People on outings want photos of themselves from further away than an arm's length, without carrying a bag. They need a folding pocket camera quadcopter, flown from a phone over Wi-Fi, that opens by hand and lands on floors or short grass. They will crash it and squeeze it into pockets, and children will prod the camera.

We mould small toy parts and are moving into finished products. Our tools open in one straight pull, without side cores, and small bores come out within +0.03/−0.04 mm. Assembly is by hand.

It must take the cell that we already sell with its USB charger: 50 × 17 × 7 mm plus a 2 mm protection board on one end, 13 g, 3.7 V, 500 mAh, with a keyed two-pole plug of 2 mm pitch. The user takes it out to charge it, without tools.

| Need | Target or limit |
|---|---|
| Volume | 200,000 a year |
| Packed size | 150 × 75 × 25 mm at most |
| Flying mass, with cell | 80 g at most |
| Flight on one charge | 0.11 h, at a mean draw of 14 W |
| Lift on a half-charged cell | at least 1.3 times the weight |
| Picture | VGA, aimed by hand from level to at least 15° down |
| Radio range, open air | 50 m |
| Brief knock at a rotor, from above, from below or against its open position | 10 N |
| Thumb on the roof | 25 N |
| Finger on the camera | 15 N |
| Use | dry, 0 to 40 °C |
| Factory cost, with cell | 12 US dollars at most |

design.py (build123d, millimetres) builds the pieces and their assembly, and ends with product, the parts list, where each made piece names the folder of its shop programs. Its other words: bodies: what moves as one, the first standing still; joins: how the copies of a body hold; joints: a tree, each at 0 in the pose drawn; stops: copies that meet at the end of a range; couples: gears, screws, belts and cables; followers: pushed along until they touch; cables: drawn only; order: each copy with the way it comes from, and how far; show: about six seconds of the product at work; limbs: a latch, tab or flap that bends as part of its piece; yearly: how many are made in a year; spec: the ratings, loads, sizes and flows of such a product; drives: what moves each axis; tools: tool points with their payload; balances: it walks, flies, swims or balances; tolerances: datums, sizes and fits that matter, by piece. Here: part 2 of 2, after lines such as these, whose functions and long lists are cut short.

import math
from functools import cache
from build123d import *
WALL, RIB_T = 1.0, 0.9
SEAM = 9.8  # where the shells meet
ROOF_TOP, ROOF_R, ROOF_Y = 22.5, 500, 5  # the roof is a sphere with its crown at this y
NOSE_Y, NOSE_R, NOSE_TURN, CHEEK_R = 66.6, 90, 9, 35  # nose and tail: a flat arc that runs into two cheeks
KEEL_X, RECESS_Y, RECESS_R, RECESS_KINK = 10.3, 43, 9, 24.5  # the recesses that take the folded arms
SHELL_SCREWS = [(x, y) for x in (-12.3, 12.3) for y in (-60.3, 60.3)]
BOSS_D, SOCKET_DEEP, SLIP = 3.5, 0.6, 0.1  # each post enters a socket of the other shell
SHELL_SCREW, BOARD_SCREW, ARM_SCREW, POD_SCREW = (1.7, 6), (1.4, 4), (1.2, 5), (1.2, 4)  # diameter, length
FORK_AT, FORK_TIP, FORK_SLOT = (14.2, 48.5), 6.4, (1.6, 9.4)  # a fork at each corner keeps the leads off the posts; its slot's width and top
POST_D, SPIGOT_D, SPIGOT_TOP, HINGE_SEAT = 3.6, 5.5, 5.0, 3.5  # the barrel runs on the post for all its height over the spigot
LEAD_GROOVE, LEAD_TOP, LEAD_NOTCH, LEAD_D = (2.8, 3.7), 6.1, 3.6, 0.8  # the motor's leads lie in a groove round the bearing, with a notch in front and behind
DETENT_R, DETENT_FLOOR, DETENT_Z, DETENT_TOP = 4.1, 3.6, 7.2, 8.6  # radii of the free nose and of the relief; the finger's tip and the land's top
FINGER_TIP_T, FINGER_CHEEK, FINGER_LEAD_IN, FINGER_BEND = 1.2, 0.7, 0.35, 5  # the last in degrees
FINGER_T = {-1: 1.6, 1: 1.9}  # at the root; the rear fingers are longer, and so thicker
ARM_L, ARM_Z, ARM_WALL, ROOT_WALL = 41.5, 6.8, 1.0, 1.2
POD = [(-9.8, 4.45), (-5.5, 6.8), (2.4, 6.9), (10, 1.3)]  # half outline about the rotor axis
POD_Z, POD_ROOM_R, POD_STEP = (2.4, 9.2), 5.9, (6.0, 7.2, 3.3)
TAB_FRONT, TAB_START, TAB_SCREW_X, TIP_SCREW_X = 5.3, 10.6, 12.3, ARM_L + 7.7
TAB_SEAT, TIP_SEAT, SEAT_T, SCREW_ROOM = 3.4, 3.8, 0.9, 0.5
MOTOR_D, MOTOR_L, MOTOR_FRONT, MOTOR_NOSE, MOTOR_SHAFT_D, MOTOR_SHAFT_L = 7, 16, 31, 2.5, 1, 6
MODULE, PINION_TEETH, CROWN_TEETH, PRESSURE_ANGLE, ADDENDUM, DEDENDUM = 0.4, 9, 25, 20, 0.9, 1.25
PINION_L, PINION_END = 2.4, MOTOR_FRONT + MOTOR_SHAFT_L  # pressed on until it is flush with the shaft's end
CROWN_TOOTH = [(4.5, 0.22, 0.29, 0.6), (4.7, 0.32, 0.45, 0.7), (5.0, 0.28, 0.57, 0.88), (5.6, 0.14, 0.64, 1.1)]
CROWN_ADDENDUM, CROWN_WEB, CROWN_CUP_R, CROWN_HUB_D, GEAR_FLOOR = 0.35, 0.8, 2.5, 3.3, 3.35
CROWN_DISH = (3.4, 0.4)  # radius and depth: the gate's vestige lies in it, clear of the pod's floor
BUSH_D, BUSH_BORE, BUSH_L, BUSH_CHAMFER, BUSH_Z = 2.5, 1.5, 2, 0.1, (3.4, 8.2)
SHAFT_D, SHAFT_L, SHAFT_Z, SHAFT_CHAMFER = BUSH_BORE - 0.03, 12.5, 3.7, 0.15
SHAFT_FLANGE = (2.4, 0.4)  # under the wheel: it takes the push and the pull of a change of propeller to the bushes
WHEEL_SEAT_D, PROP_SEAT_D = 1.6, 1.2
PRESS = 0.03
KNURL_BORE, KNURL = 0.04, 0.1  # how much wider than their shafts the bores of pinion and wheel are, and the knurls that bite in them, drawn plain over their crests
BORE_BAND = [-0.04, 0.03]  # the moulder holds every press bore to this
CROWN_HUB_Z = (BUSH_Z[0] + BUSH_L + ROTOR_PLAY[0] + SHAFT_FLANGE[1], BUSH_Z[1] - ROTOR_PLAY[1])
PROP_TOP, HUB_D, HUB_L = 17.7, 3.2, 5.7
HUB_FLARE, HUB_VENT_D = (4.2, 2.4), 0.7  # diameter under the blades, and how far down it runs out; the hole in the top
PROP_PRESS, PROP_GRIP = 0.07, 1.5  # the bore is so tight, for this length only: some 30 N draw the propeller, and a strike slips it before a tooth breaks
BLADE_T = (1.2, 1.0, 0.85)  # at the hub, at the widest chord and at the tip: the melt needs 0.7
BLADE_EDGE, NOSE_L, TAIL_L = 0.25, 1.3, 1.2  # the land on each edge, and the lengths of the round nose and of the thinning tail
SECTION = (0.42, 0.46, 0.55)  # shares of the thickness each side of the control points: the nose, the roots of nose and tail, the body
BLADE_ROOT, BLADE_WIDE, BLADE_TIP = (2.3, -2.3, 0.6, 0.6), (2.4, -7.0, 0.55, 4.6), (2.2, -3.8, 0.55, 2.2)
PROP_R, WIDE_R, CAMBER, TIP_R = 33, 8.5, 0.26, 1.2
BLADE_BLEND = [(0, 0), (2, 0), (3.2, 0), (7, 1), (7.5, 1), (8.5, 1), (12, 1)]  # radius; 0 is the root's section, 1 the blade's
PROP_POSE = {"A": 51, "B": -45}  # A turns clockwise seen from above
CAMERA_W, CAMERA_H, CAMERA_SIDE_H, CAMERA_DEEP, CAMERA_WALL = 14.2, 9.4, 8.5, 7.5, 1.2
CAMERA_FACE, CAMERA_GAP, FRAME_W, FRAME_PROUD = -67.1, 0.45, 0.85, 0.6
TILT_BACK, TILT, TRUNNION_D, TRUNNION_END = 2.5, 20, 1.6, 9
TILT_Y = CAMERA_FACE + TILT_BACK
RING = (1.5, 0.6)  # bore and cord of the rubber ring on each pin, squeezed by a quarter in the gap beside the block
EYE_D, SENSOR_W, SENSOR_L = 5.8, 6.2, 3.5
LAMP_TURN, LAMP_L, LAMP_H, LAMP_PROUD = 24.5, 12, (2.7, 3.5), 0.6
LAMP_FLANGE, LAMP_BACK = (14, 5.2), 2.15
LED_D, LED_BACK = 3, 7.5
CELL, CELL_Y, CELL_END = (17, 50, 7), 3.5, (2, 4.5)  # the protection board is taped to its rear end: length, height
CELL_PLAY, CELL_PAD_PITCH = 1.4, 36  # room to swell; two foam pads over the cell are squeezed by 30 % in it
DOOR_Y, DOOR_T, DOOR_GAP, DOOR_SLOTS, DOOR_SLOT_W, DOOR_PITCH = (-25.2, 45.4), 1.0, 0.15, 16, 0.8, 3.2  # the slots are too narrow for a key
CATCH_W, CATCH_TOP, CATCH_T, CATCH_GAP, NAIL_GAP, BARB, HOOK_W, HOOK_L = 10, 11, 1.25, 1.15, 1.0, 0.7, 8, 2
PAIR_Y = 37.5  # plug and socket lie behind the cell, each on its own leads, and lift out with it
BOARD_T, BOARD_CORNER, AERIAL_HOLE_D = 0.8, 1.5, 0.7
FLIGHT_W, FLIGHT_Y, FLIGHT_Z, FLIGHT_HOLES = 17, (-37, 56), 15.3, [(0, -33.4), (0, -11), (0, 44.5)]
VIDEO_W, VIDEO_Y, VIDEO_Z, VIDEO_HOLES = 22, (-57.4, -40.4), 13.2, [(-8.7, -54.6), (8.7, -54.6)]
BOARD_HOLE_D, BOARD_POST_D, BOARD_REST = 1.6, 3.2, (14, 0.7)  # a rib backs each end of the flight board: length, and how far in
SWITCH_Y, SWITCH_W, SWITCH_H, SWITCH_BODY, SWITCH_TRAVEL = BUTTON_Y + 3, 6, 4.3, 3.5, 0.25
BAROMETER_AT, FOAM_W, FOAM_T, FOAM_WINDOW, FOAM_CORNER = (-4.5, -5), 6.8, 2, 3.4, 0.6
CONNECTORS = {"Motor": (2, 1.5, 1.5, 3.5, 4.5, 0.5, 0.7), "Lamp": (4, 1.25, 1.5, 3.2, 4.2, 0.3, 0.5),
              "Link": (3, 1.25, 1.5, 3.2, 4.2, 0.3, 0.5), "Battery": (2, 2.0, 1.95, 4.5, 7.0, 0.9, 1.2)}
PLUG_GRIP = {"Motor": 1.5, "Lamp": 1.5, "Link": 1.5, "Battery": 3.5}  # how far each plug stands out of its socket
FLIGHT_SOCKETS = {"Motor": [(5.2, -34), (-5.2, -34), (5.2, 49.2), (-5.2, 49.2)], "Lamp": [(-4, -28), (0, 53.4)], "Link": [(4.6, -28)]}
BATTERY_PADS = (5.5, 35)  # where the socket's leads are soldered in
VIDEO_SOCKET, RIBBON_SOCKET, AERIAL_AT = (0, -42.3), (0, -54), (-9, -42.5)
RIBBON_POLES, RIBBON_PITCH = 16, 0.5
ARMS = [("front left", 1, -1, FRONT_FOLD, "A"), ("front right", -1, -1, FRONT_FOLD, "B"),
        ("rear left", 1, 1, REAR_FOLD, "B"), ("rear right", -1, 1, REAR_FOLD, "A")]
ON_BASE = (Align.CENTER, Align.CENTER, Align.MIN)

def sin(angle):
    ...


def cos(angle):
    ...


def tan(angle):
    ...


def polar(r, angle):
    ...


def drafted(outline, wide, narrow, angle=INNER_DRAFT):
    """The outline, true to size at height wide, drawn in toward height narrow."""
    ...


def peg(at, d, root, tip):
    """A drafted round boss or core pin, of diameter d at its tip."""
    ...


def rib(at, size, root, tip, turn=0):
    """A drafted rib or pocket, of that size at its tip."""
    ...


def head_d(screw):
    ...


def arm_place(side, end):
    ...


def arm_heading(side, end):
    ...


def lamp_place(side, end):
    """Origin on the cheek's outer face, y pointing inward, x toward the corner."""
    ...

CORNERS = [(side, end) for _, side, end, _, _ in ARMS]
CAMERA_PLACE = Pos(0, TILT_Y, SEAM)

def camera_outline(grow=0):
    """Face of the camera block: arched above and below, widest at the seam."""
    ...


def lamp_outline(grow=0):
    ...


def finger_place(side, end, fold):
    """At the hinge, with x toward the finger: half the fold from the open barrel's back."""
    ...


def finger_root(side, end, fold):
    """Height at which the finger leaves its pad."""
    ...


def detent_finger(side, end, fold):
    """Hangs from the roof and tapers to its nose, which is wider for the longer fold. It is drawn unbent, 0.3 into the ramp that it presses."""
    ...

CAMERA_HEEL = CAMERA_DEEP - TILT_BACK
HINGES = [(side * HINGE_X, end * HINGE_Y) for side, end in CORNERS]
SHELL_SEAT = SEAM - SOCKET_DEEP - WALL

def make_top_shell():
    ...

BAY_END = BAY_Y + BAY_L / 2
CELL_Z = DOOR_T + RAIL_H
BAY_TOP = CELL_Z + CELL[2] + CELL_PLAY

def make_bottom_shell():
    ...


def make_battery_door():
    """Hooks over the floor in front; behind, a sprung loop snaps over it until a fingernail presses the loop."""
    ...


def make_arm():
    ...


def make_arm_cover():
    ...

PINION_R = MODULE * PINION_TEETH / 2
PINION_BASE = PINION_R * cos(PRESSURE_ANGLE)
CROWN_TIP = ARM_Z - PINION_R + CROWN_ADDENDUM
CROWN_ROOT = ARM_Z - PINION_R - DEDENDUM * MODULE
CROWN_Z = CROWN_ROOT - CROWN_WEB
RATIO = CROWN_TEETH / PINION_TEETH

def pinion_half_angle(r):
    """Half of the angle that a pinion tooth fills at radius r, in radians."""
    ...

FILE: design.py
@cache
def make_pinion():
    root, tip = PINION_R - MODULE * DEDENDUM, PINION_R + MODULE * ADDENDUM
    radii = [PINION_BASE + (tip - PINION_BASE) * k / 4 for k in range(5)]
    flank = [polar(r, math.degrees(pinion_half_angle(r))) for r in radii]
    foot = flank[0] * ((root - 0.1) / PINION_BASE)
    with BuildSketch() as tooth:
        with BuildLine():
            Line(foot, flank[0])
            Spline(*flank)
            mirror(about=Plane.XZ)
            ThreePointArc(flank[-1], (tip, 0), (flank[-1].X, -flank[-1].Y))
            Line(foot, (foot.X, -foot.Y))
        make_face()
    with BuildPart() as pinion:
        with BuildSketch():
            Circle(root)
            with PolarLocations(0, PINION_TEETH):
                add(tooth.sketch)
            Circle((MOTOR_SHAFT_D + KNURL_BORE) / 2, mode=Mode.SUBTRACT)
        extrude(amount=PINION_L)
        Cone(MOTOR_SHAFT_D / 2 + 0.15, MOTOR_SHAFT_D / 2 - 0.1, 0.35, align=ON_BASE, mode=Mode.SUBTRACT)
    return pinion.part


def crown_tooth_section(r, *thickness):
    """Across a tooth at radius r, where it rolls with the pinion's involute."""
    flank = [(t / 2, z) for t, z in zip(thickness, (CROWN_TIP, (CROWN_TIP + CROWN_ROOT) / 2, CROWN_ROOT - 0.02))]
    return Wire.make_polygon([(r, y, z) for y, z in flank] + [(r, -y, z) for y, z in flank[::-1]])


@cache
def make_crown_wheel():
    low, high = CROWN_HUB_Z
    bore, rim = (WHEEL_SEAT_D + KNURL_BORE) / 2, CROWN_TOOTH[-1][0] + 0.02
    (dish, deep), wall = CROWN_DISH, CROWN_CUP_R + CROWN_WEB
    haunch = dish + deep + CROWN_WEB * tan(45 / 2) - wall  # keeps the web's thickness over the dish's slope
    tooth = Solid.make_loft([crown_tooth_section(*row) for row in CROWN_TOOTH], ruled=True)
    with BuildPart() as wheel:
        with BuildSketch(Plane.XZ):
            Polygon((CROWN_CUP_R, CROWN_Z + deep), (dish, CROWN_Z + deep), (dish + deep, CROWN_Z), (rim, CROWN_Z), (rim, CROWN_ROOT), (wall + haunch, CROWN_ROOT),
                    (wall, CROWN_ROOT + haunch), (wall - 0.05, low + CROWN_WEB), (CROWN_HUB_D / 2, low + CROWN_WEB), (CROWN_HUB_D / 2 - 0.05, high - 0.3),
                    (BUSH_D / 2 - BUSH_CHAMFER, high), (bore, high), (bore, low + 0.3), (bore + 0.15, low), (CROWN_CUP_R - 0.05, low), align=None)
        revolve(axis=Axis.Z)
        with PolarLocations(0, CROWN_TEETH):
            add(tooth)
    return wheel.part


SHOULDER_Z = PROP_TOP - HUB_L + 0.05 - SHAFT_Z  # the propeller is pressed down to here
WHEEL_SEAT = (CROWN_HUB_Z[0] - SHAFT_Z, CROWN_HUB_Z[1] - SHAFT_Z - 0.3)
FLANGE_Z = WHEEL_SEAT[0] - SHAFT_FLANGE[1]
PROP_SEAT_Z = SHOULDER_Z + (SHAFT_D - PROP_SEAT_D) / 2


def shaft_profile(stock=0):
    """Journal, flange, the wheel's seat, journal and the propeller's seat; the journals and the last are ground."""
    journal, flange, wheel, prop = SHAFT_D / 2 + stock, SHAFT_FLANGE[0] / 2, (WHEEL_SEAT_D + KNURL) / 2, PROP_SEAT_D / 2 + stock
    return [(0, 0), (SHAFT_D / 2 - SHAFT_CHAMFER, 0), (journal, SHAFT_CHAMFER), (journal, FLANGE_Z), (flange, FLANGE_Z), (flange, WHEEL_SEAT[0]),
            (wheel, WHEEL_SEAT[0]), (wheel, WHEEL_SEAT[1]), (journal, WHEEL_SEAT[1] + 0.2), (journal, SHOULDER_Z), (prop, PROP_SEAT_Z),
            (prop, SHAFT_L - SHAFT_CHAMFER), (PROP_SEAT_D / 2 - SHAFT_CHAMFER, SHAFT_L), (0, SHAFT_L)]


@cache
def make_rotor_shaft():
    with BuildPart() as shaft:
        with BuildSketch(Plane.XZ):
            Polygon(*shaft_profile(), align=None)
        revolve(axis=Axis.Z)
    return shaft.part


def camber_line(r, blade, way, hand):
    """Control points from the edge toward +y to the other edge at radius r, on the blade toward way along x; and the half thickness at each."""
    out = (r - WIDE_R) / (PROP_R - WIDE_R)
    lead, trail, rise, drop = [wide + (tip - wide) * out for wide, tip in zip(BLADE_WIDE, BLADE_TIP)] if blade else BLADE_ROOT
    thick, crown = (BLADE_T[1] + (BLADE_T[2] - BLADE_T[1]) * out, CAMBER * (drop - rise)) if blade else (BLADE_T[0], 0)
    line = [(lead, -rise), ((lead + trail) / 2, crown - (rise + drop) / 2), (trail, -drop)]
    front, middle, back = arch(*[Vector(way * r, way * hand * y, z) for y, z in line])
    inward = lambda edge, length: edge + (middle - edge).normalized() * length
    nose, root, body = [k * thick for k in SECTION]
    # Two control points over each other round an edge; on the hub both edges are round
    tail = [(inward(back, TAIL_L), root), (inward(back, TAIL_L / 2), root / 2 + BLADE_EDGE / 4)] if blade else [(inward(back, NOSE_L), root), (back, nose)]
    rows = [(front, BLADE_EDGE / 2), (front, nose), (inward(front, NOSE_L), root), (middle, body), *tail, (back, BLADE_EDGE / 2)]
    return zip(*rows[::way * hand])


def arch(a, middle, b):
    return [a, 2 * middle - (a + b) / 2, b]


def blade_loft(section, hand, reach=PROP_R):
    """A solid from tip to tip; section turns a camber line into a closed chain of curves."""
    faces = []
    for way in (1, -1):
        for rows in (BLADE_BLEND, [BLADE_BLEND[-1], (reach, 1)]):
            chains = [section(*camber_line(r, blade, way, hand)) for r, blade in rows]
            faces += [Face.make_bezier_surface(list(net)) for net in zip(*chains)]
        faces.append(Face(Wire([Edge.make_bezier(*curve) for curve in chains[-1]])))
    return Solid(Shell(faces)).fix()


def aerofoil(points, halves):
    """A round nose, a cambered body, and a tail that thins to its edge."""
    upper, lower = ([p + Vector(0, 0, way * h) for p, h in zip(points, halves)][::way] for way in (1, -1))
    return [curve for side, other in ((upper, lower), (lower, upper)) for curve in (side[:3], side[2:5], side[4:], [side[-1], other[0]])]


def propeller(hand):
    """Two cambered blades on a long hub; the top lies at z = 0."""
    with BuildPart() as prop:
        add(blade_loft(aerofoil, hand))
        with BuildSketch(Plane.XY.offset(-HUB_L)):  # the trailing corner of each tip is rounded
            corner = Vector(PROP_R - TIP_R + 0.1, hand * (BLADE_TIP[1] + TIP_R - 0.3))
            for way in (1, -1):
                with Locations(way * (corner + Vector(TIP_R, -hand * TIP_R))):
                    Rectangle(2 * TIP_R, 2 * TIP_R)
                with Locations(way * corner):
                    Circle(TIP_R + 0.01, mode=Mode.SUBTRACT)
        extrude(amount=HUB_L, mode=Mode.SUBTRACT)
        add(peg((0, 0), HUB_D, -0.6, -HUB_L))
        with Locations((0, 0, -HUB_FLARE[1])):
            Cone(HUB_D / 2 - 0.1, HUB_FLARE[0] / 2, HUB_FLARE[1] - BLADE_ROOT[2] - 0.1, align=ON_BASE)
        top, tight, slack = SHAFT_Z + SHAFT_L - PROP_TOP, (PROP_SEAT_D - PROP_PRESS) / 2, (PROP_SEAT_D + PRESS) / 2
        grip = top - SHAFT_CHAMFER - PROP_GRIP
        with BuildSketch(Plane.XZ):
            Polygon((0, -HUB_L), (SHAFT_D / 2 + 0.05, -HUB_L), (slack, SHAFT_D / 2 + 0.05 - slack - HUB_L), (slack, grip - 0.1), (tight, grip), (tight, top + 0.3),
                    (HUB_VENT_D / 2, top + 0.5), (HUB_VENT_D / 2, 0.5), (0, 0.5), align=None)
        revolve(axis=Axis.Z, mode=Mode.SUBTRACT)
    return prop.part


@cache
def make_propeller_a():
    return propeller(-1)


@cache
def make_propeller_b():
    return propeller(1)


# ---------------------------------------------------------------- camera block and lamp lenses

@cache
def make_camera_block():
    """Looks along +z; the tilt axis is x."""
    with BuildPart() as block:
        add(drafted(camera_outline(), 0, TILT_BACK))
        chamfer(block.edges().group_by(Axis.Z)[-1], 0.25)
        add(drafted(camera_outline(), 0, -CAMERA_HEEL))
        Cylinder(TRUNNION_D / 2, 2 * TRUNNION_END, rotation=(0, 90, 0))
        add(drafted(camera_outline(-CAMERA_WALL), -CAMERA_HEEL, TILT_BACK - CAMERA_WALL), mode=Mode.SUBTRACT)
        for side in (1, -1):  # ribs that key the sensor
            add(rib((side * (SENSOR_W / 2 + SLIP + CAMERA_WALL / 2), 0), (CAMERA_WALL, 3), TILT_BACK - CAMERA_WALL / 2, -1))
        with Locations((0, 0, TILT_BACK - CAMERA_WALL)):
            Cone(EYE_D / 2 - 0.1, EYE_D / 2 + 0.1, CAMERA_WALL, align=ON_BASE, mode=Mode.SUBTRACT)
    return block.part


@cache
def make_lamp_lens():
    """Its face follows the cheek; the flange lies behind the wall."""
    with BuildPart() as lens:
        with BuildSketch(Plane.YZ):
            with BuildLine():
                ThreePointArc((0.1, 2.1), (-LAMP_PROUD, 0), (0.1, -2.1))
                Polyline((0.1, -2.1), (LAMP_BACK, -2.1), (LAMP_BACK, 2.1), (0.1, 2.1))
            make_face()
        revolve(axis=Axis((0, CHEEK_R, 0), (0, 0, 1)))
        extrude(Plane.XZ.offset(2) * lamp_outline(), amount=6, dir=(0, 1, 0), mode=Mode.INTERSECT)
        with BuildSketch(Plane.XY.offset(-LAMP_FLANGE[1] / 2)):
            with Locations((0, CHEEK_R)):
                Circle(CHEEK_R - LAMP_BACK + WALL)
                Circle(CHEEK_R - LAMP_BACK, mode=Mode.SUBTRACT)
            Rectangle(LAMP_FLANGE[0], 10, mode=Mode.INTERSECT)
        extrude(amount=LAMP_FLANGE[1])
    return lens.part


# ---------------------------------------------------------------- boards

def pole_offsets(kind):
    poles, pitch = CONNECTORS[kind][:2]
    return [(k - (poles - 1) / 2) * pitch for k in range(poles)]


def board(width, span, holes, sockets, wires=()):
    with BuildPart() as blank:
        with BuildSketch():
            with Locations((0, sum(span) / 2)):
                RectangleRounded(width, span[1] - span[0], BOARD_CORNER)
            with Locations(*holes):
                Circle(BOARD_HOLE_D / 2, mode=Mode.SUBTRACT)
            for kind, places in sockets.items():
                with Locations(*[(x + dx, y) for x, y in places for dx in pole_offsets(kind)]):
                    Circle(CONNECTORS[kind][6] / 2, mode=Mode.SUBTRACT)
            for at in wires:
                with Locations(at):
                    Circle(AERIAL_HOLE_D / 2, mode=Mode.SUBTRACT)
        extrude(amount=BOARD_T)
    return blank.part


@cache
def make_flight_board():
    return board(FLIGHT_W, FLIGHT_Y, FLIGHT_HOLES, {**FLIGHT_SOCKETS, "Battery": [BATTERY_PADS]})


@cache
def make_video_board():
    return board(VIDEO_W, VIDEO_Y, VIDEO_HOLES, {"Link": [VIDEO_SOCKET]}, [AERIAL_AT])


@cache
def make_barometer_collar():
    """Stands round the barometer and carries its foam."""
    with BuildPart() as collar:
        with BuildSketch():
            RectangleRounded(FOAM_W, FOAM_W, FOAM_CORNER)
            RectangleRounded(FOAM_WINDOW, FOAM_WINDOW, FOAM_CORNER, mode=Mode.SUBTRACT)
        extrude(amount=FOAM_T)
    return collar.part


@cache
def make_foam_pad():
    """Keeps light and the rotors' wash off the barometer; two more keep the cell from rattling."""
    with BuildPart() as foam:
        with BuildSketch():
            RectangleRounded(FOAM_W, FOAM_W, FOAM_CORNER)
        extrude(amount=FOAM_T)
    return foam.part


# ---------------------------------------------------------------- bought parts

@cache
def make_screw(d, length):
    """Pan-head thread-forming screw."""
    r, high = head_d((d, length)) / 2, 0.83 * d
    with BuildPart() as screw:
        with BuildSketch(Plane.XZ):
            Polygon((0, -length), (0.1 * d, -length), (d / 2, 0.8 * d - length), (d / 2, 0), (r, 0), (r, 0.55 * high), (0.68 * r, high), (0, high), align=None)
        revolve(axis=Axis.Z)
        with Locations((0, 0, high)):
            for turn in (0, 90):
                Box(1.1 * r, 0.2 * d, high, rotation=(0, 0, turn), mode=Mode.SUBTRACT)
    return screw.part


@cache
def make_bush():
    with BuildPart() as bush:
        Cylinder(BUSH_D / 2, BUSH_L, align=ON_BASE)
        Hole(BUSH_BORE / 2)
        chamfer(bush.edges().filter_by(GeomType.CIRCLE), BUSH_CHAMFER)
    return bush.part


@cache
def make_motor_can():
    with BuildPart() as can:
        with Locations((0, 0, -MOTOR_L)):
            Cylinder(MOTOR_D / 2, MOTOR_L, align=ON_BASE)
        fillet(can.edges().group_by(Axis.Z)[-1], 0.4)
        Cylinder(MOTOR_NOSE / 2, 0.5, align=ON_BASE)
        with Locations((0, 0, -MOTOR_L)):
            Cylinder(MOTOR_D / 2 - 0.5, 0.8, mode=Mode.SUBTRACT)
        with Locations((0, 0, 0.5)):
            Hole(MOTOR_SHAFT_D / 2 + 0.03, MOTOR_L - 1.5)
    return can.part


@cache
def make_motor_shaft():
    with BuildPart() as shaft:
        with Locations((0, 0, 3 - MOTOR_L)):
            Cylinder(MOTOR_SHAFT_D / 2, MOTOR_SHAFT_L - PINION_L + MOTOR_L - 3, align=ON_BASE)
        with Locations((0, 0, MOTOR_SHAFT_L - PINION_L)):  # the pinion's knurl
            Cylinder((MOTOR_SHAFT_D + KNURL) / 2, PINION_L, align=ON_BASE)
        chamfer(shaft.edges().group_by(Axis.Z)[-1], 0.1)
    return shaft.part


@cache
def make_camera_module():
    """Sensor housing and lens barrel; the shoulder between them lies at z = 0."""
    with BuildPart() as module:
        with Locations((0, 0, -SENSOR_L)):
            Box(SENSOR_W, SENSOR_W, SENSOR_L, align=ON_BASE)
        Cylinder(EYE_D / 2 - 0.3, 0.9, align=ON_BASE)
        with Locations((0, 0, 0.3)):
            Cone(1.0, 1.3, 0.6, align=ON_BASE, mode=Mode.SUBTRACT)
    return module.part


@cache
def make_camera_lens():
    with BuildPart() as lens:
        with BuildSketch(Plane.XZ):
            with BuildLine():
                Polyline((0, 0.85), (0, 0.3), (1, 0.3), (1, 0.55))
                RadiusArc((1, 0.55), (0, 0.85), -1.9)
            make_face()
        revolve(axis=Axis.Z)
    return lens.part


@cache
def make_ring():
    with BuildPart() as ring:
        Torus(sum(RING) / 2, RING[1] / 2)
    return ring.part


@cache
def make_led():
    with BuildPart() as led:
        Cylinder(LED_D / 2, 5.16, align=ON_BASE)
        fillet(led.edges().group_by(Axis.Z)[-1], LED_D / 2 - 0.02)
        Cylinder(1.9, 1, align=ON_BASE)
        with Locations((-1.25, 0, -2), (1.25, 0, -2)):
            Box(0.5, 0.5, 4)
    return led.part


@cache
def make_cell():
    with BuildPart() as cell:
        Box(*CELL, align=ON_BASE)
        fillet(cell.edges().filter_by(Axis.Y), 1.5)
        with Locations((0, (CELL[1] + CELL_END[0]) / 2, 1)):
            Box(CELL[0] - 0.6, *CELL_END, align=ON_BASE)
    return cell.part


def housing(kind):
    poles, pitch, margin, width, height = CONNECTORS[kind][:5]
    return (poles - 1) * pitch + 2 * margin, width, height


@cache
def make_socket(kind):
    """Its back lies at z = 0: on a board, through which its pins go, or, the battery's, on two crimped leads."""
    length, width, height = housing(kind)
    tails = 0 if kind == "Battery" else 1.6
    with BuildPart() as socket:
        with Locations((0, 0, -height)):
            Box(length, width, height, align=ON_BASE)
            Box(length - 0.9, width - 0.9, height - 1, align=ON_BASE, mode=Mode.SUBTRACT)
        with Locations((0, width / 2, -height)):  # keyway
            Box(1.1, 1.2, height - 1.5, align=ON_BASE, mode=Mode.SUBTRACT)
        with Locations(*[(x, 0, 1.2 - height) for x in pole_offsets(kind)]):
            Cylinder(CONNECTORS[kind][5] / 2 + 0.05, height - 1.2 + tails, align=ON_BASE)
    return socket.part


@cache
def make_plug(kind):
    length, width, height = housing(kind)
    with BuildPart() as plug:
        with Locations((0, 0, -height - PLUG_GRIP[kind])):
            Box(length - 0.94, width - 0.94, height - 1 + PLUG_GRIP[kind], align=ON_BASE)
            Box(length, width - 0.5, PLUG_GRIP[kind] - 0.1, align=ON_BASE)
        with Locations((0, width / 2 - 0.3, -height)):  # key
            Box(1, 0.6, height - 2, align=ON_BASE)
        with Locations(*[(x, 0, 1 - height) for x in pole_offsets(kind)]):
            Cylinder(CONNECTORS[kind][5] / 2 + 0.05, height, align=ON_BASE, mode=Mode.SUBTRACT)
    return plug.part


@cache
def make_ribbon_socket():
    with BuildPart() as socket:
        with Locations((0, 0, -2)):
            Box(RIBBON_POLES * RIBBON_PITCH + 4.1, 5.6, 2, align=ON_BASE)
        with Locations((0, -2.8, -1)):
            Box(RIBBON_POLES * RIBBON_PITCH + 0.7, 4, 0.4, mode=Mode.SUBTRACT)
    return socket.part


@cache
def make_switch_body():
    with BuildPart() as body:
        Box(SWITCH_W, SWITCH_W, SWITCH_BODY, align=ON_BASE)
        with GridLocations(7.4, 4.5, 2, 2):
            Box(1.6, 0.7, 0.3, align=ON_BASE)
        with Locations((0, 0, SWITCH_BODY)):
            Hole(1.85, 0.8 + SWITCH_TRAVEL)
    return body.part


@cache
def make_switch_button():
    with BuildPart() as button:
        with Locations((0, 0, SWITCH_BODY - 0.8)):
            Cylinder(1.75, SWITCH_H - SWITCH_BODY + 0.8, align=ON_BASE)
        chamfer(button.faces().sort_by(Axis.Z)[-1].edges(), 0.15)
    return button.part


# ---------------------------------------------------------------- assembly

ARM_PLACES = [arm_place(side, end) for side, end in CORNERS]
ALONG_ARM = Rot(0, 90, 0)
FROM_BELOW = Rot(180, 0, 0)
CAMERA = CAMERA_PLACE * Rot(90, 0, 0)
SOCKET_PLACES = {kind: [(x, y, FLIGHT_Z) for x, y in places] for kind, places in FLIGHT_SOCKETS.items()}
SOCKET_PLACES["Link"].append((*VIDEO_SOCKET, VIDEO_Z))
HAND_PLACES = {hand: [place for place, arm in zip(ARM_PLACES, ARMS) if arm[4] == hand] for hand in "AB"}
MOTOR_PLACE = Pos(MOTOR_FRONT, 0, ARM_Z) * ALONG_ARM
PAIR_L, PAIR_Z = housing("Battery")[2] + PLUG_GRIP["Battery"], DOOR_T + housing("Battery")[1] / 2
PAIR_PLACE = Location(Plane((-PAIR_L / 2, PAIR_Y, PAIR_Z), x_dir=(0, -1, 0), z_dir=(-1, 0, 0)))


def rotor_at(side, end):
    return (arm_place(side, end) * Pos(ARM_L, 0, PROP_TOP)).position


def led_place(side, end):
    return lamp_place(side, end) * Pos(0, LED_BACK, 0) * Rot(90, 0, 0)


if __name__ == "__main__":
    assembly = Compound(children=[
        Location() * make_top_shell(),  # Top shell-1
        Location() * make_bottom_shell(),  # Bottom shell-1
        Location() * make_battery_door(),  # Battery door-1
        CAMERA * make_camera_block(),  # Camera block-1
        CAMERA * Pos(0, 0, TILT_BACK - CAMERA_WALL) * make_camera_module(),  # Camera module-1
        CAMERA * Pos(0, 0, TILT_BACK - CAMERA_WALL) * make_camera_lens(),  # Camera lens-1
        *[CAMERA_PLACE * Pos(side * (CAMERA_W + CAMERA_GAP) / 2, 0, 0) * Rot(0, 90, 0) * make_ring() for side in (1, -1)],  # Friction ring
        *[lamp_place(*corner) * make_lamp_lens() for corner in CORNERS[:2]],  # Front lens
        *[lamp_place(*corner) * make_lamp_lens() for corner in CORNERS[2:]],  # Rear lens
        *[led_place(*corner) * make_led() for corner in CORNERS[:2]],  # White LED
        *[led_place(*corner) * make_led() for corner in CORNERS[2:]],  # Red LED
        *[place * make_arm() for place in ARM_PLACES],  # Arm
        *[place * make_arm_cover() for place in ARM_PLACES],  # Arm cover
        *[place * MOTOR_PLACE * make_motor_can() for place in HAND_PLACES["B"]],  # Motor
        *[place * MOTOR_PLACE * make_motor_shaft() for place in HAND_PLACES["B"]],  # Motor shaft
        *[place * MOTOR_PLACE * make_motor_can() for place in HAND_PLACES["A"]],  # Reverse motor
        *[place * MOTOR_PLACE * make_motor_shaft() for place in HAND_PLACES["A"]],  # Reverse motor shaft
        *[place * Pos(PINION_END - PINION_L, 0, ARM_Z) * ALONG_ARM * make_pinion() for place in ARM_PLACES],  # Pinion
        *[place * Pos(ARM_L, 0, 0) * make_crown_wheel() for place in ARM_PLACES],  # Crown wheel
        *[place * Pos(ARM_L, 0, SHAFT_Z) * make_rotor_shaft() for place in ARM_PLACES],  # Rotor shaft
        *[place * Pos(ARM_L, 0, z) * make_bush() for z in BUSH_Z[::-1] for place in ARM_PLACES],  # Bush
        *[Pos(rotor_at(side, end)) * Rot(0, 0, PROP_POSE[hand]) * make_propeller_a() for _, side, end, _, hand in ARMS if hand == "A"],  # Propeller A
        *[Pos(rotor_at(side, end)) * Rot(0, 0, PROP_POSE[hand]) * make_propeller_b() for _, side, end, _, hand in ARMS if hand == "B"],  # Propeller B
        *[place * Pos(TAB_SCREW_X, 0, TAB_SEAT) * FROM_BELOW * make_screw(*ARM_SCREW) for place in ARM_PLACES],  # Arm screw
        *[place * Pos(TIP_SCREW_X, 0, TIP_SEAT) * FROM_BELOW * make_screw(*POD_SCREW) for place in ARM_PLACES],  # Pod screw
        *[Pos(*at, z) * FROM_BELOW * make_screw(*SHELL_SCREW) for places, z in ((HINGES, HINGE_SEAT), (SHELL_SCREWS, SHELL_SEAT)) for at in places],  # Shell screw
        *[Pos(*at, z) * FROM_BELOW * make_screw(*BOARD_SCREW) for places, z in ((FLIGHT_HOLES, FLIGHT_Z), (VIDEO_HOLES, VIDEO_Z)) for at in places],  # Board screw
        Pos(0, 0, FLIGHT_Z) * make_flight_board(),  # Flight board-1
        Pos(0, 0, VIDEO_Z) * make_video_board(),  # Video board-1
        Pos(*BAROMETER_AT, FLIGHT_Z + BOARD_T) * make_barometer_collar(),  # Barometer collar-1
        Pos(*BAROMETER_AT, FLIGHT_Z + BOARD_T + FOAM_T) * make_foam_pad(),  # Barometer foam-1
        Pos(0, SWITCH_Y, FLIGHT_Z + BOARD_T) * make_switch_body(),  # Power switch-1
        Pos(0, SWITCH_Y, FLIGHT_Z + BOARD_T) * make_switch_button(),  # Power switch button-1
        *[Pos(at) * make_socket("Motor") for at in SOCKET_PLACES["Motor"]],  # Motor socket
        *[Pos(at) * make_plug("Motor") for at in SOCKET_PLACES["Motor"]],  # Motor plug
        *[Pos(at) * make_socket("Lamp") for at in SOCKET_PLACES["Lamp"]],  # Lamp socket
        *[Pos(at) * make_plug("Lamp") for at in SOCKET_PLACES["Lamp"]],  # Lamp plug
        *[Pos(at) * make_socket("Link") for at in SOCKET_PLACES["Link"]],  # Link socket
        *[Pos(at) * make_plug("Link") for at in SOCKET_PLACES["Link"]],  # Link plug
        PAIR_PLACE * make_socket("Battery"),  # Battery socket-1
        PAIR_PLACE * make_plug("Battery"),  # Battery plug-1
        Pos(*RIBBON_SOCKET, VIDEO_Z) * make_ribbon_socket(),  # Ribbon socket-1
        Pos(0, CELL_Y, CELL_Z) * make_cell(),  # Battery-1
        *[Pos(0, CELL_Y + end * CELL_PAD_PITCH / 2, BAY_TOP - FOAM_T) * make_foam_pad() for end in (1, -1)],  # Cell pad
    ])

BLACK = "#27272a plastic"
# Seen from its shaft, a motor turns the way that its rotor doesn't, seen from above: propellers B take the clockwise motors, propellers A the reverse ones
MOTORS = {"Motor": "clockwise, red (+) and blue leads", "Reverse motor": "anticlockwise, white (+) and black leads"}
MOTOR = "coreless motor 7 x 16, knurled shaft 1 x 6, 1.1 over the knurl, 3.7 V, 1.6 A, 65000 rpm, 0.63 ohm"
CAMERA_UNIT = "camera module 0.3 MP, 1/6 inch, fixed focus, with JPEG encoder, 8-bit parallel, 30 frames/s, 3.3 V, with 16-way ribbon 22 long"
SWITCH = "tactile switch 6 x 6 x 4.3, surface mount, 1.6 N"

pieces = {
    "Top shell": {"folder": "top_shell", "material": "ABS", "finish": BLACK},
    "Bottom shell": {"folder": "bottom_shell", "material": "ABS", "finish": BLACK},
    "Battery door": {"folder": "battery_door", "material": "ABS", "finish": BLACK},
    "Camera block": {"folder": "camera_block", "material": "ABS", "finish": BLACK},
    "Front lens": {"folder": "lamp_lens", "material": "PC", "finish": "clear"},
    "Rear lens": {"folder": "lamp_lens", "material": "PC", "finish": "clear"},
    "Arm": {"folder": "arm", "material": "ABS", "finish": BLACK},
    "Arm cover": {"folder": "arm_cover", "material": "ABS", "finish": BLACK},
    "Pinion": {"folder": "pinion", "material": "PA6", "finish": "#e6e0c0 plastic"},
    "Crown wheel": {"folder": "crown_wheel", "material": "acetal (POM)", "finish": "white plastic"},
    "Rotor shaft": {"folder": "rotor_shaft", "material": "stainless steel 420", "finish": "steel"},
    "Propeller A": {"folder": "propeller_a", "material": "PP", "finish": BLACK},
    "Propeller B": {"folder": "propeller_b", "material": "PP", "finish": BLACK},
    "Flight board": {"folder": "flight_board", "material": "FR4", "finish": "green"},
    "Video board": {"folder": "video_board", "material": "FR4", "finish": "green"},
    "Barometer collar": {"folder": "barometer_collar", "material": "foam", "finish": "dark grey foam"},
    "Barometer foam": {"folder": "barometer_foam", "material": "foam", "finish": "dark grey foam"},
    "Cell pad": {"folder": "barometer_foam", "material": "foam", "finish": "dark grey foam"},
    **{name: {"bought": f"{MOTOR}, {way}", "material": "steel, nickel plated", "finish": "nickel", "grams": 2.85} for name, way in MOTORS.items()},
    **{f"{name} shaft": {"bought": f"{MOTOR}, {way}", "material": "stainless steel", "finish": "steel", "grams": 0.15} for name, way in MOTORS.items()},
    "Bush": {"bought": f"sintered bronze bush {BUSH_BORE} x {BUSH_D} x {BUSH_L}", "material": "sintered bronze SINT-A50, oil-soaked", "finish": "bronze, brass-coloured", "grams": 0.04},
    "Camera module": {"bought": CAMERA_UNIT, "material": "LCP", "finish": "black plastic", "grams": 0.4},
    "Camera lens": {"bought": CAMERA_UNIT, "material": "glass", "finish": "#c04a66 plastic", "grams": 0.01},
    "Friction ring": {"bought": f"ORING {RING[0]}x{RING[1]}", "finish": "black rubber"},
    "White LED": {"bought": "LED 3", "finish": "clear"},
    "Red LED": {"bought": "LED 3", "finish": "red plastic"},
    "Battery": {"bought": "lithium polymer pouch cell 701750, 3.7 V, 500 mAh, 25 C, 0.07 ohm, with protection board, thermistor and leads",
                "material": "foil pouch, lithium polymer", "finish": "silver foil", "grams": 13},

    "Power switch": {"bought": SWITCH, "material": "pa6", "finish": "black plastic", "grams": 0.25},
    "Power switch button": {"bought": SWITCH, "material": "pom", "finish": "grey plastic", "grams": 0.025},
    "Ribbon socket": {"bought": f"FPC socket, flip lock, {RIBBON_POLES} poles, {RIBBON_PITCH} mm pitch", "material": "LCP", "finish": "#e6e0c0 plastic", "grams": 0.2},
    **{f"{kind} {half}": {"bought": f"{style} {half}, keyed, {CONNECTORS[kind][0]} poles, {CONNECTORS[kind][1]} mm pitch, {rating}",
                          "material": "pa6", "finish": "white plastic", "grams": grams}
       for kind, style, rating, grams in (("Motor", "wire-to-board", "3.5 A", 0.08), ("Lamp", "wire-to-board", "1 A", 0.1), ("Link", "wire-to-board", "1 A", 0.08),
                                          ("Battery", "wire-to-wire", "9 A", 0.2)) for half in ("socket", "plug")},
    **{name: {"bought": f"TAPPING {d}x{length}", "finish": "blackened steel"}
       for name, (d, length) in (("Shell screw", SHELL_SCREW), ("Board screw", BOARD_SCREW), ("Arm screw", ARM_SCREW), ("Pod screw", POD_SCREW))},
}

UP, DOWN = [0, 0, 1], [0, 0, -1]
STOW_SKEW = {-1: -17, 1: 10}  # before folding, a hand turns the blades this far off the line of a front or rear arm
STOWED = {name: round(arm_heading(side, end) + side * STOW_SKEW[end] - PROP_POSE[hand] + 110) % 180 - 110 for name, side, end, _, hand in ARMS}


def point(place, *at):
    return [round(v, 3) for v in (place * Pos(*at)).position]


def direction(place, *way):
    return [round(v, 4) for v in (place * Pos(*way)).position - place.position]


bodies = {"body": ["Top shell-1"], "camera": ["Camera block-1", "Camera module-1", "Camera lens-1", "Friction ring-1", "Friction ring-2"], "switch": ["Power switch button-1"]}
joints = [{"name": "camera tilt", "type": "hinge", "on": "body", "moves": "camera", "at": [0, TILT_Y, SEAM], "axis": [1, 0, 0], "range": [0, TILT],
           "holds_by": ["Friction ring-1", "Top shell-1"]},
          {"name": "switch", "type": "slide", "on": "body", "moves": "switch", "at": [0, SWITCH_Y, FLIGHT_Z + BOARD_T + SWITCH_H], "axis": DOWN, "range": [0, SWITCH_TRAVEL]}]
stops = [{"joint": "camera tilt", "at": 0, "between": ["Camera block-1", "Bottom shell-1"]},
         {"joint": "camera tilt", "at": TILT, "between": ["Camera block-1", "Top shell-1"]}]
joins = [["Battery door-1", "Bottom shell-1", "snap"], ["Camera module-1", "Camera block-1", "glue"],
         ["Barometer collar-1", "Flight board-1", "glue"], ["Barometer foam-1", "Barometer collar-1", "glue"],
         *[[f"Cell pad-{n}", "Bottom shell-1", "glue"] for n in (1, 2)],
         *[[f"{lamp}-{n}", "Top shell-1", "glue"] for lamp in ("White LED", "Red LED") for n in (1, 2)]]
FLIGHT_PARTS = [f"{kind} socket-{n + 1}" for kind, places in FLIGHT_SOCKETS.items() for n in range(len(places))]
VIDEO_PARTS = ["Link socket-2", "Ribbon socket-1"]
PLUGS = [name.replace("socket", "plug") for name in FLIGHT_PARTS + VIDEO_PARTS[:1]]
joins += [[name, "Flight board-1", "solder"] for name in FLIGHT_PARTS + ["Power switch-1"]] + [[name, "Video board-1", "solder"] for name in VIDEO_PARTS]
joins += [[name, name.replace("plug", "socket"), "press"] for name in PLUGS]  # held by their sprung contacts, and drawn by hand
BATTERY_PAIR = ["Battery socket-1", "Battery plug-1"]
joins += [[*BATTERY_PAIR[::-1], "press"], ["Battery socket-1", "Battery door-1", "rests"]]
couples, drives, limbs, followers, arm_groups, propellers = [], [], [], [], [], []

for n, ((name, side, end, fold, hand), place) in enumerate(zip(ARMS, ARM_PLACES), 1):
    arm, cover, pinion, wheel, shaft, *screws = (f"{piece}-{n}" for piece in ("Arm", "Arm cover", "Pinion", "Crown wheel", "Rotor shaft", "Arm screw", "Pod screw"))
    can = "Reverse motor" if hand == "A" else "Motor"
    motor, spindle, prop = (f"{piece}-{1 if end < 0 else 2}" for piece in (can, f"{can} shaft", f"Propeller {hand}"))
    upper_bush, lower_bush = f"Bush-{n}", f"Bush-{n + 4}"
    along = direction(place, 1, 0, 0)
    bodies[f"{name} arm"] = [arm, cover, motor, upper_bush, lower_bush, *screws]
    bodies[f"{name} rotor"] = [shaft, wheel, prop]
    bodies[f"{name} motor"] = [spindle, pinion]
    # The rotor is no latch: a hand turns its blades clear, and the detent slips at about 30 mN m, 0.7 N at the pod
    joints += [{"name": f"{name} fold", "type": "hinge", "on": "body", "moves": f"{name} arm", "at": point(place, 0, 0, ARM_Z), "axis": [0, 0, -side * end],
                "range": [0, fold], "after": {f"{name} rotor": STOWED[name]}, "holds_by": [f"{name} detent", arm]},
               {"name": f"{name} rotor", "type": "hinge", "on": f"{name} arm", "moves": f"{name} rotor", "at": point(place, ARM_L, 0, ARM_Z), "axis": UP},
               {"name": f"{name} motor", "type": "hinge", "on": f"{name} arm", "moves": f"{name} motor", "at": point(place, MOTOR_FRONT, 0, ARM_Z), "axis": along}]
    stops += [{"joint": f"{name} fold", "at": at, "between": [arm, "Bottom shell-1"]} for at in (0, fold)]
    couples.append({"follows": f"{name} motor", "drive": f"{name} rotor", "ratio": -RATIO, "between": [pinion, wheel]})
    # Half charged (3.8 V) the cell sags to 3.35 V at full throttle: 1.5 A, 15,000 rpm and 27 g a rotor, 1.5 times the weight; full, 31 g; at 3.6 V, 25 g.
    # 0.53 mN m an ampere, less 0.15 A idle, through 25 : 9 at 88 % gives the rated torque at 1.6 A and the peak at the controller's limit of 3.3 A.
    drives.append({"joint": f"{name} rotor", "by": [motor, spindle], "rated": 0.0019, "peak": 0.004, "speed": 90000, "brake": False})
    joins += [[motor, arm, "glue"], [upper_bush, arm, "press"], [lower_bush, cover, "press"], [pinion, spindle, "press"], [wheel, shaft, "press"], [prop, shaft, "press"]]
    finger = finger_place(side, end, fold)
    root_z = finger_root(side, end, fold) - 0.4
    box = split(detent_finger(side, end, fold), Plane.XY.offset(root_z), Keep.BOTTOM).bounding_box()
    limbs.append({"name": f"{name} detent", "of": "Top shell-1", "at": point(finger, DETENT_R + FINGER_T[end] / 2, 0, root_z), "axis": direction(finger, 0, -1, 0),
                  "range": [0, FINGER_BEND], "box": [[box.min.X, box.min.Y, DETENT_Z - 0.1], [box.max.X, box.max.Y, root_z]]})
    followers.append({"joint": f"{name} detent", "between": [f"{name} detent", arm], "toward": -1})
    arm_groups += [
        {"group": f"motor {n}", "steps": [{"put": [motor, spindle]}, {"put": [pinion], "from": along, "travel": 6}]},
        {"group": f"rotor {n}", "steps": [{"put": [shaft]}, {"put": [wheel], "from": UP, "travel": 14}]},
        {"group": f"cover {n}", "steps": [{"put": [cover]}, {"put": [lower_bush], "from": UP, "travel": 6}]},
        {"group": f"arm {n}", "steps": [{"put": [arm]}, {"put": [upper_bush], "from": DOWN, "travel": 8}, {"put": [f"@motor {n}"], "from": DOWN, "travel": 10},
                                        {"put": [f"@rotor {n}"], "from": DOWN, "travel": 16}, {"put": [f"@cover {n}"], "from": DOWN, "travel": 8},
                                        {"put": screws, "from": DOWN, "travel": 6}]}]
    propellers.append(prop)

order = [
    *arm_groups,
    {"group": "camera", "steps": [{"put": ["Camera block-1"]}, {"put": ["Camera module-1", "Camera lens-1"], "from": [0, 1, 0], "travel": 10},
                                  *[{"put": [f"Friction ring-{n}"], "from": [side, 0, 0], "travel": 4} for n, side in ((1, 1), (2, -1))]]},
    {"group": "flight board", "steps": [{"put": ["Flight board-1"]}, {"put": ["Power switch-1", "Power switch button-1"], "from": UP, "travel": 5},
                                        {"put": FLIGHT_PARTS, "from": DOWN, "travel": 5},
                                        *[{"put": [f"Barometer {layer}-1"], "from": UP, "travel": 5} for layer in ("collar", "foam")]]},
    {"group": "video board", "steps": [{"put": ["Video board-1"]}, {"put": VIDEO_PARTS, "from": DOWN, "travel": 5}]},
    {"put": ["Top shell-1"]},
    {"put": ["Front lens-1", "Front lens-2", "Rear lens-1", "Rear lens-2"], "from": DOWN, "travel": 12},
    {"put": ["White LED-1", "White LED-2", "Red LED-1", "Red LED-2"], "from": DOWN, "travel": 12},
    {"put": ["@flight board"], "from": DOWN, "travel": 20},
    {"put": ["@video board"], "from": DOWN, "travel": 14},
    {"put": [f"Board screw-{n + 1}" for n in range(len(FLIGHT_HOLES + VIDEO_HOLES))], "from": DOWN, "travel": 16},
    {"put": ["@camera"], "from": DOWN, "travel": 14},  # its ribbon is locked in the socket first, while the nose is still empty
    *[{"put": [f"@arm {n}"], "from": DOWN, "travel": 16} for n in range(1, 5)],
    {"put": PLUGS, "from": DOWN, "travel": 14},  # then the leads go into their forks
    {"put": ["Bottom shell-1"], "from": DOWN, "travel": 14},
    {"put": [f"Shell screw-{n}" for n in range(1, 9)], "from": DOWN, "travel": 16},
    {"put": propellers, "from": UP, "travel": 12},
    {"put": ["Cell pad-1", "Cell pad-2"], "from": DOWN, "travel": 12},
    {"put": ["Battery-1"], "from": DOWN, "travel": 12},
    {"group": "battery pair", "steps": [{"put": BATTERY_PAIR[:1]}, {"put": BATTERY_PAIR[1:], "from": [1, 0, 0], "travel": 10}]},
    {"put": ["@battery pair"], "from": DOWN, "travel": 12},
    {"put": ["Battery door-1"], "turn": {"at": [0, DOOR_Y[0], WALL], "axis": [1, 0, 0], "angle": -12}, "path": [[0, 2.6, -0.55], [0, 0, -14]]},
]


def plug_end(kind, index, pole):
    x, y, z = SOCKET_PLACES[kind][index]
    return [x + pole_offsets(kind)[pole], y, z - CONNECTORS[kind][4] - PLUG_GRIP[kind]]


def motor_lead(n, pole):
    """From the motor's cap, past the screw boss, through the barrel's groove, round a slack loop and through the fork to its plug. Pole 0 is plus."""
    name, side, end, _, hand = ARMS[n]
    place, lane = ARM_PLACES[n], (2 * pole - 1)
    groove, low = sum(LEAD_GROOVE) / 2, LEAD_TOP - LEAD_D / 2 - 0.05
    in_arm = [(MOTOR_FRONT - MOTOR_L + 0.4, 2.1, ARM_Z, 0), (TAB_SCREW_X, 2.2, ARM_Z, 0), (7.5, 1.3, 6, -0.3), (4.9, 0.7, low, 0),
              *[(groove * cos(turn), groove * sin(turn), low, 1 / tan(turn)) for turn in (35, 62, 90, 118, 145)], (-4.9, 0.45, low, 0)]
    x, y, z = plug_end("Motor", n, pole)
    out = -lane * side * end * LEAD_D / 2  # the two leads run side by side; this one is so far toward the inside of the loop
    fork_x, fork_y = FORK_AT
    loop = [((20.6 - out, 48.6, 5.4), (0, 1, -0.1)), ((20.6 - out, 51.6, 5.2), (0, 1, 0)), ((17.4, 54.8 - out, 5.4), (-1, 0, 0.15)),
            ((fork_x + out, 51.6, 6.6), (0, -1, 0.25)), ((fork_x + out, fork_y, 7), (0, -1, 0))]
    if end < 0:
        loop += [((11 + out / 2, 43 - out / 2, 6.2 + out), (-0.75, -0.65, 0)), ((abs(x), abs(y) + 3.4, z - 3.2 + out), (0, -1, 0))]
    else:
        loop += [((11.2, 45.5 - out, 6.4), (-1, 0, -0.1)), ((abs(x) + 2, abs(y) - 2.2, z - 3), (-0.67, 0.74, 0))]
    return {"d": LEAD_D, "finish": (("white", "black"), ("red", "blue"))[hand == "B"][pole] + " plastic",
            "through": [(f"{name} arm", point(place, s, lane * t, high), direction(place, -1, lane * slope, 0)) for s, t, high, slope in in_arm]
            + [("body", [side * p[0], end * p[1], p[2]], [side * way[0], end * way[1], way[2]]) for p, way in loop] + [("body", [x, y, z], UP)]}


def lamp_lead(side, end, pole):
    """The front ones lie in the forks, over the motors' leads; the rear ones are short and straight."""
    place = led_place(side, end)
    x, y, z = plug_end("Lamp", int(end > 0), pole + 2 * (side > 0))
    level = 7.4 + 0.6 * pole
    if end < 0:
        way = [("body", [side * FORK_AT[0], -FORK_AT[1], level + 0.8], [-side * 0.3, 1, 0]), ("body", [side * 6.5, -39.5, level], [-side, 0.5, 0]),
               ("body", [-1.2 + 0.3 * side, -32.5, level - 0.3], [-0.4, 1, 0])]
    else:
        way = [("body", [side * 13.5, 52.4 - pole, level + 1.2], [-side, 0.1, -0.1]), ("body", [x + side * 2.4, y - 0.3 * pole, level - 0.6], [-side, 0, 0])]
    return {"d": 0.5, "finish": ("red plastic", "black plastic")[pole],
            "through": [("body", point(place, 2.5 * pole - 1.25, 0, -4), direction(place, 0, 0, -1)), *way, ("body", [x, y, z], UP)]}


def link_lead(pole):
    a, b = plug_end("Link", 1, pole), plug_end("Link", 0, pole)
    return {"d": 0.6, "finish": ("red plastic", "black plastic", "yellow plastic")[pole],
            "through": [("body", a, DOWN), ("body", [a[0] + 0.3, a[1] + 2.4, 5.1], [0.15, 1, 0]), ("body", [b[0] - 1, b[1] - 3.6, 5.6], [0.3, 1, 0.15]), ("body", b, UP)]}


BATTERY_LEAD_D, BATTERY_BEND = 1.2, 3.7


def cell_lead(pole):
    """Out through the bay's notch, over the mated pair and down into the plug."""
    y, reach = PAIR_Y + pole_offsets("Battery")[pole], PAIR_L / 2
    return {"d": BATTERY_LEAD_D, "finish": ("red plastic", "black plastic")[pole],
            "through": [("body", [-6.3 - 1.3 * pole, BAY_END - 0.5, CELL_Z + CELL_END[1] - 0.3], [0, 1, 0]), ("body", [-2.3, y - 0.8, 7.8], [1, 0.25, 0.5]),
                        ("body", [reach, y, PAIR_Z + 2 * BATTERY_BEND], [1, 0, 0]), ("body", [reach + BATTERY_BEND, y, PAIR_Z + BATTERY_BEND], DOWN),
                        ("body", [reach, y, PAIR_Z], [-1, 0, 0])]}


def socket_lead(pole):
    """Some 30 long, so that the socket comes out 15 beyond the belly; stowed, it loops over the door's catch."""
    step, reach = pole_offsets("Battery")[pole], PAIR_L / 2
    x, y, high = BATTERY_PADS[0] + step, PAIR_Y + step, CATCH_TOP + 0.9
    return {"d": BATTERY_LEAD_D, "finish": ("red plastic", "black plastic")[pole],
            "through": [("body", [-reach, y, PAIR_Z], [-1, 0, 0]), ("body", [-reach - BATTERY_BEND, y + 2.4, 7.4], [0, 0.55, 0.85]), ("body", [-reach, y + 5.7, high], [1, 0, 0]),
                        ("body", [0.8, y + 5.7, high], [1, 0, 0]), ("body", [x, BATTERY_PADS[1] + 3.5, high], [0, -1, 0]), ("body", [x, BATTERY_PADS[1], FLIGHT_Z], UP)]}


RIBBON_MOUTH = RIBBON_SOCKET[1] - 2.8

# Rails: VBAT, 3.7 V from the cell through the 9 A battery plug and 22 AWG leads, 6.5 A at full throttle and 3.6 A at hover; VSYS, VBAT behind the power button's latch, 0.3 A;
#   3.3 V from the flight board's buck-boost converter, which holds it down to 1.8 V in, 0.22 A with peaks of 0.4 A; 3.0 V from a regulator on VSYS, 20 mA.
# Motors: each between VBAT and its own low-side MOSFET (Q1 to Q4), 1.5 A, by two 26 AWG leads and a 3.5 A plug; plus is pole 0 for both hands. No brakes, no encoders.
#   A shunt under each MOSFET lets the controller hold each motor to 3.3 A and all four to 8.5 A, and stop them when one stays at its limit for 0.2 s.
# Lamps: four, from VBAT through a resistor each and Q7, by two leads each and a plug for each pair.
# Inertial sensor and barometer: on the flight board's I2C bus. Camera: JPEG frames of some 25 kB by its ribbon to the video board, which takes 3.3 V,
#   ground and the serial command line by the three link leads. The app's stop command turns Q1 to Q4 off; at the button the controller lets the latch go,
#   and their gates fall. A watchdog chip resets the controller when the flight loop hasn't fed it for 0.1 s; a resistor at each gate then turns Q1 to Q4 off.
cables = [
    *[motor_lead(n, pole) for n in range(4) for pole in (0, 1)],
    *[lamp_lead(side, end, pole) for side, end in CORNERS for pole in (0, 1)],
    *[link_lead(pole) for pole in range(3)],
    *[lead(pole) for lead in (cell_lead, socket_lead) for pole in (0, 1)],
    # The camera's ribbon is flat and 8.5 wide; its slack lies in a fold under the socket
    {"d": 0.2, "finish": "#c8842a plastic",
     "through": [("camera", point(CAMERA, 0, -1.5, TILT_BACK - CAMERA_WALL - SENSOR_L), [0, 1, 0]),
                 *[("body", [0, RIBBON_MOUTH + y, VIDEO_Z - drop], way) for y, drop, way in ((2.6, 5.6, [0, 1, 0]), (4, 4.2, UP), (2.6, 2.8, [0, -1, 0]), (-0.7, 2.8, [0, -1, 0]),
                                                                                            (-1.6, 1.9, UP), (-0.7, 1, [0, 1, 0]), (1.8, 1, [0, 1, 0]))]]},
    # The aerial, a quarter wave, is taped to the top shell's keel wall before the shells are closed
    {"d": 0.6, "finish": "grey plastic",
     "through": [("body", [*AERIAL_AT, VIDEO_Z], DOWN), *[("body", [WALL + 0.45 - KEEL_X, AERIAL_AT[1] + run, high], [0, 1, 0]) for run, high in ((2.2, 11), (12, 11.5), (29.5, 11.5))]]},
]

SPIN = {f"{name} rotor": (-1 if hand == "A" else 1) * 1440 for name, _, _, _, hand in ARMS}
FOLDS = [{f"{name} fold": fold for name, _, end, fold, _ in ARMS if end == pair} for pair in (-1, 1)]
# Estimated, and brief: knocks of 14 times the craft's weight on a pod, from below, from above and toward the arm's stop; a thumb on the roof; a finger on the camera
KNOCKS = [{"on": "Arm cover-1", "newtons": 10, "way": UP, "at": point(ARM_PLACES[0], ARM_L, 0, POD_Z[0])},
          {"on": "Arm-2", "newtons": 10, "way": DOWN, "at": point(ARM_PLACES[1], ARM_L, 3.5, POD_Z[1])},
          {"on": "Arm-3", "newtons": 10, "way": direction(ARM_PLACES[2], 0, 1, 0), "at": point(ARM_PLACES[2], ARM_L, -POD[2][1], ARM_Z + 1)},
          {"on": "Top shell-1", "newtons": 25, "way": DOWN, "at": [0, ROOF_Y, ROOF_TOP]},
          {"on": "Camera block-1", "newtons": 15, "way": [0, 1, 0], "at": [EYE_D / 2 + 1.5, CAMERA_FACE, SEAM]}]
# A point on the skin of each press bore
PRESS_BORES = {**{f"Propeller {hand}": [(PROP_SEAT_D - PROP_PRESS) / 2, 0, SHAFT_Z + SHAFT_L - PROP_TOP - PROP_GRIP / 2] for hand in "AB"},
               "Pinion": [(MOTOR_SHAFT_D + KNURL_BORE) / 2, 0, PINION_L / 2], "Crown wheel": [(WHEEL_SEAT_D + KNURL_BORE) / 2, 0, sum(CROWN_HUB_Z) / 2],
               **{name: [ARM_L + (BUSH_D - PRESS) / 2, 0, z + BUSH_L / 2] for name, z in zip(("Arm cover", "Arm"), BUSH_Z)}}

product = {
    "name": "Folding pocket camera quadcopter",
    "yearly": 200000,
    "pieces": pieces, "bodies": bodies, "joins": joins, "joints": joints, "stops": stops, "couples": couples,
    "limbs": limbs, "followers": followers, "drives": drives, "cables": cables, "order": order,
    "tolerances": {name: {"features": [{"at": at, "size": BORE_BAND}]} for name, at in PRESS_BORES.items()},
    "balances": True,
    "tools": [{"on": "Camera block-1", "at": [0, CAMERA_FACE, SEAM], "payload_kg": 0}],  # it carries nothing but its camera
    "show": [
        {"light": True, "seconds": 0.3},
        {"move": {**SPIN, "camera tilt": TILT}, "seconds": 2.4, "steady": True},
        {"move": {"camera tilt": 0, **{f"{name} rotor": SPIN[f"{name} rotor"] + turn for name, turn in STOWED.items()}}, "seconds": 0.5},
        {"move": FOLDS[0], "seconds": 0.8},
        {"move": FOLDS[1], "seconds": 0.8},
        {"move": dict.fromkeys(FOLDS[1], 0), "seconds": 0.7},
        {"move": dict.fromkeys(FOLDS[0], 0), "seconds": 0.7},
    ],
    "spec": {"grams": 72, "volts": 3.7, "watts": 14, "run_hours": 0.11, "loads": KNOCKS},
}
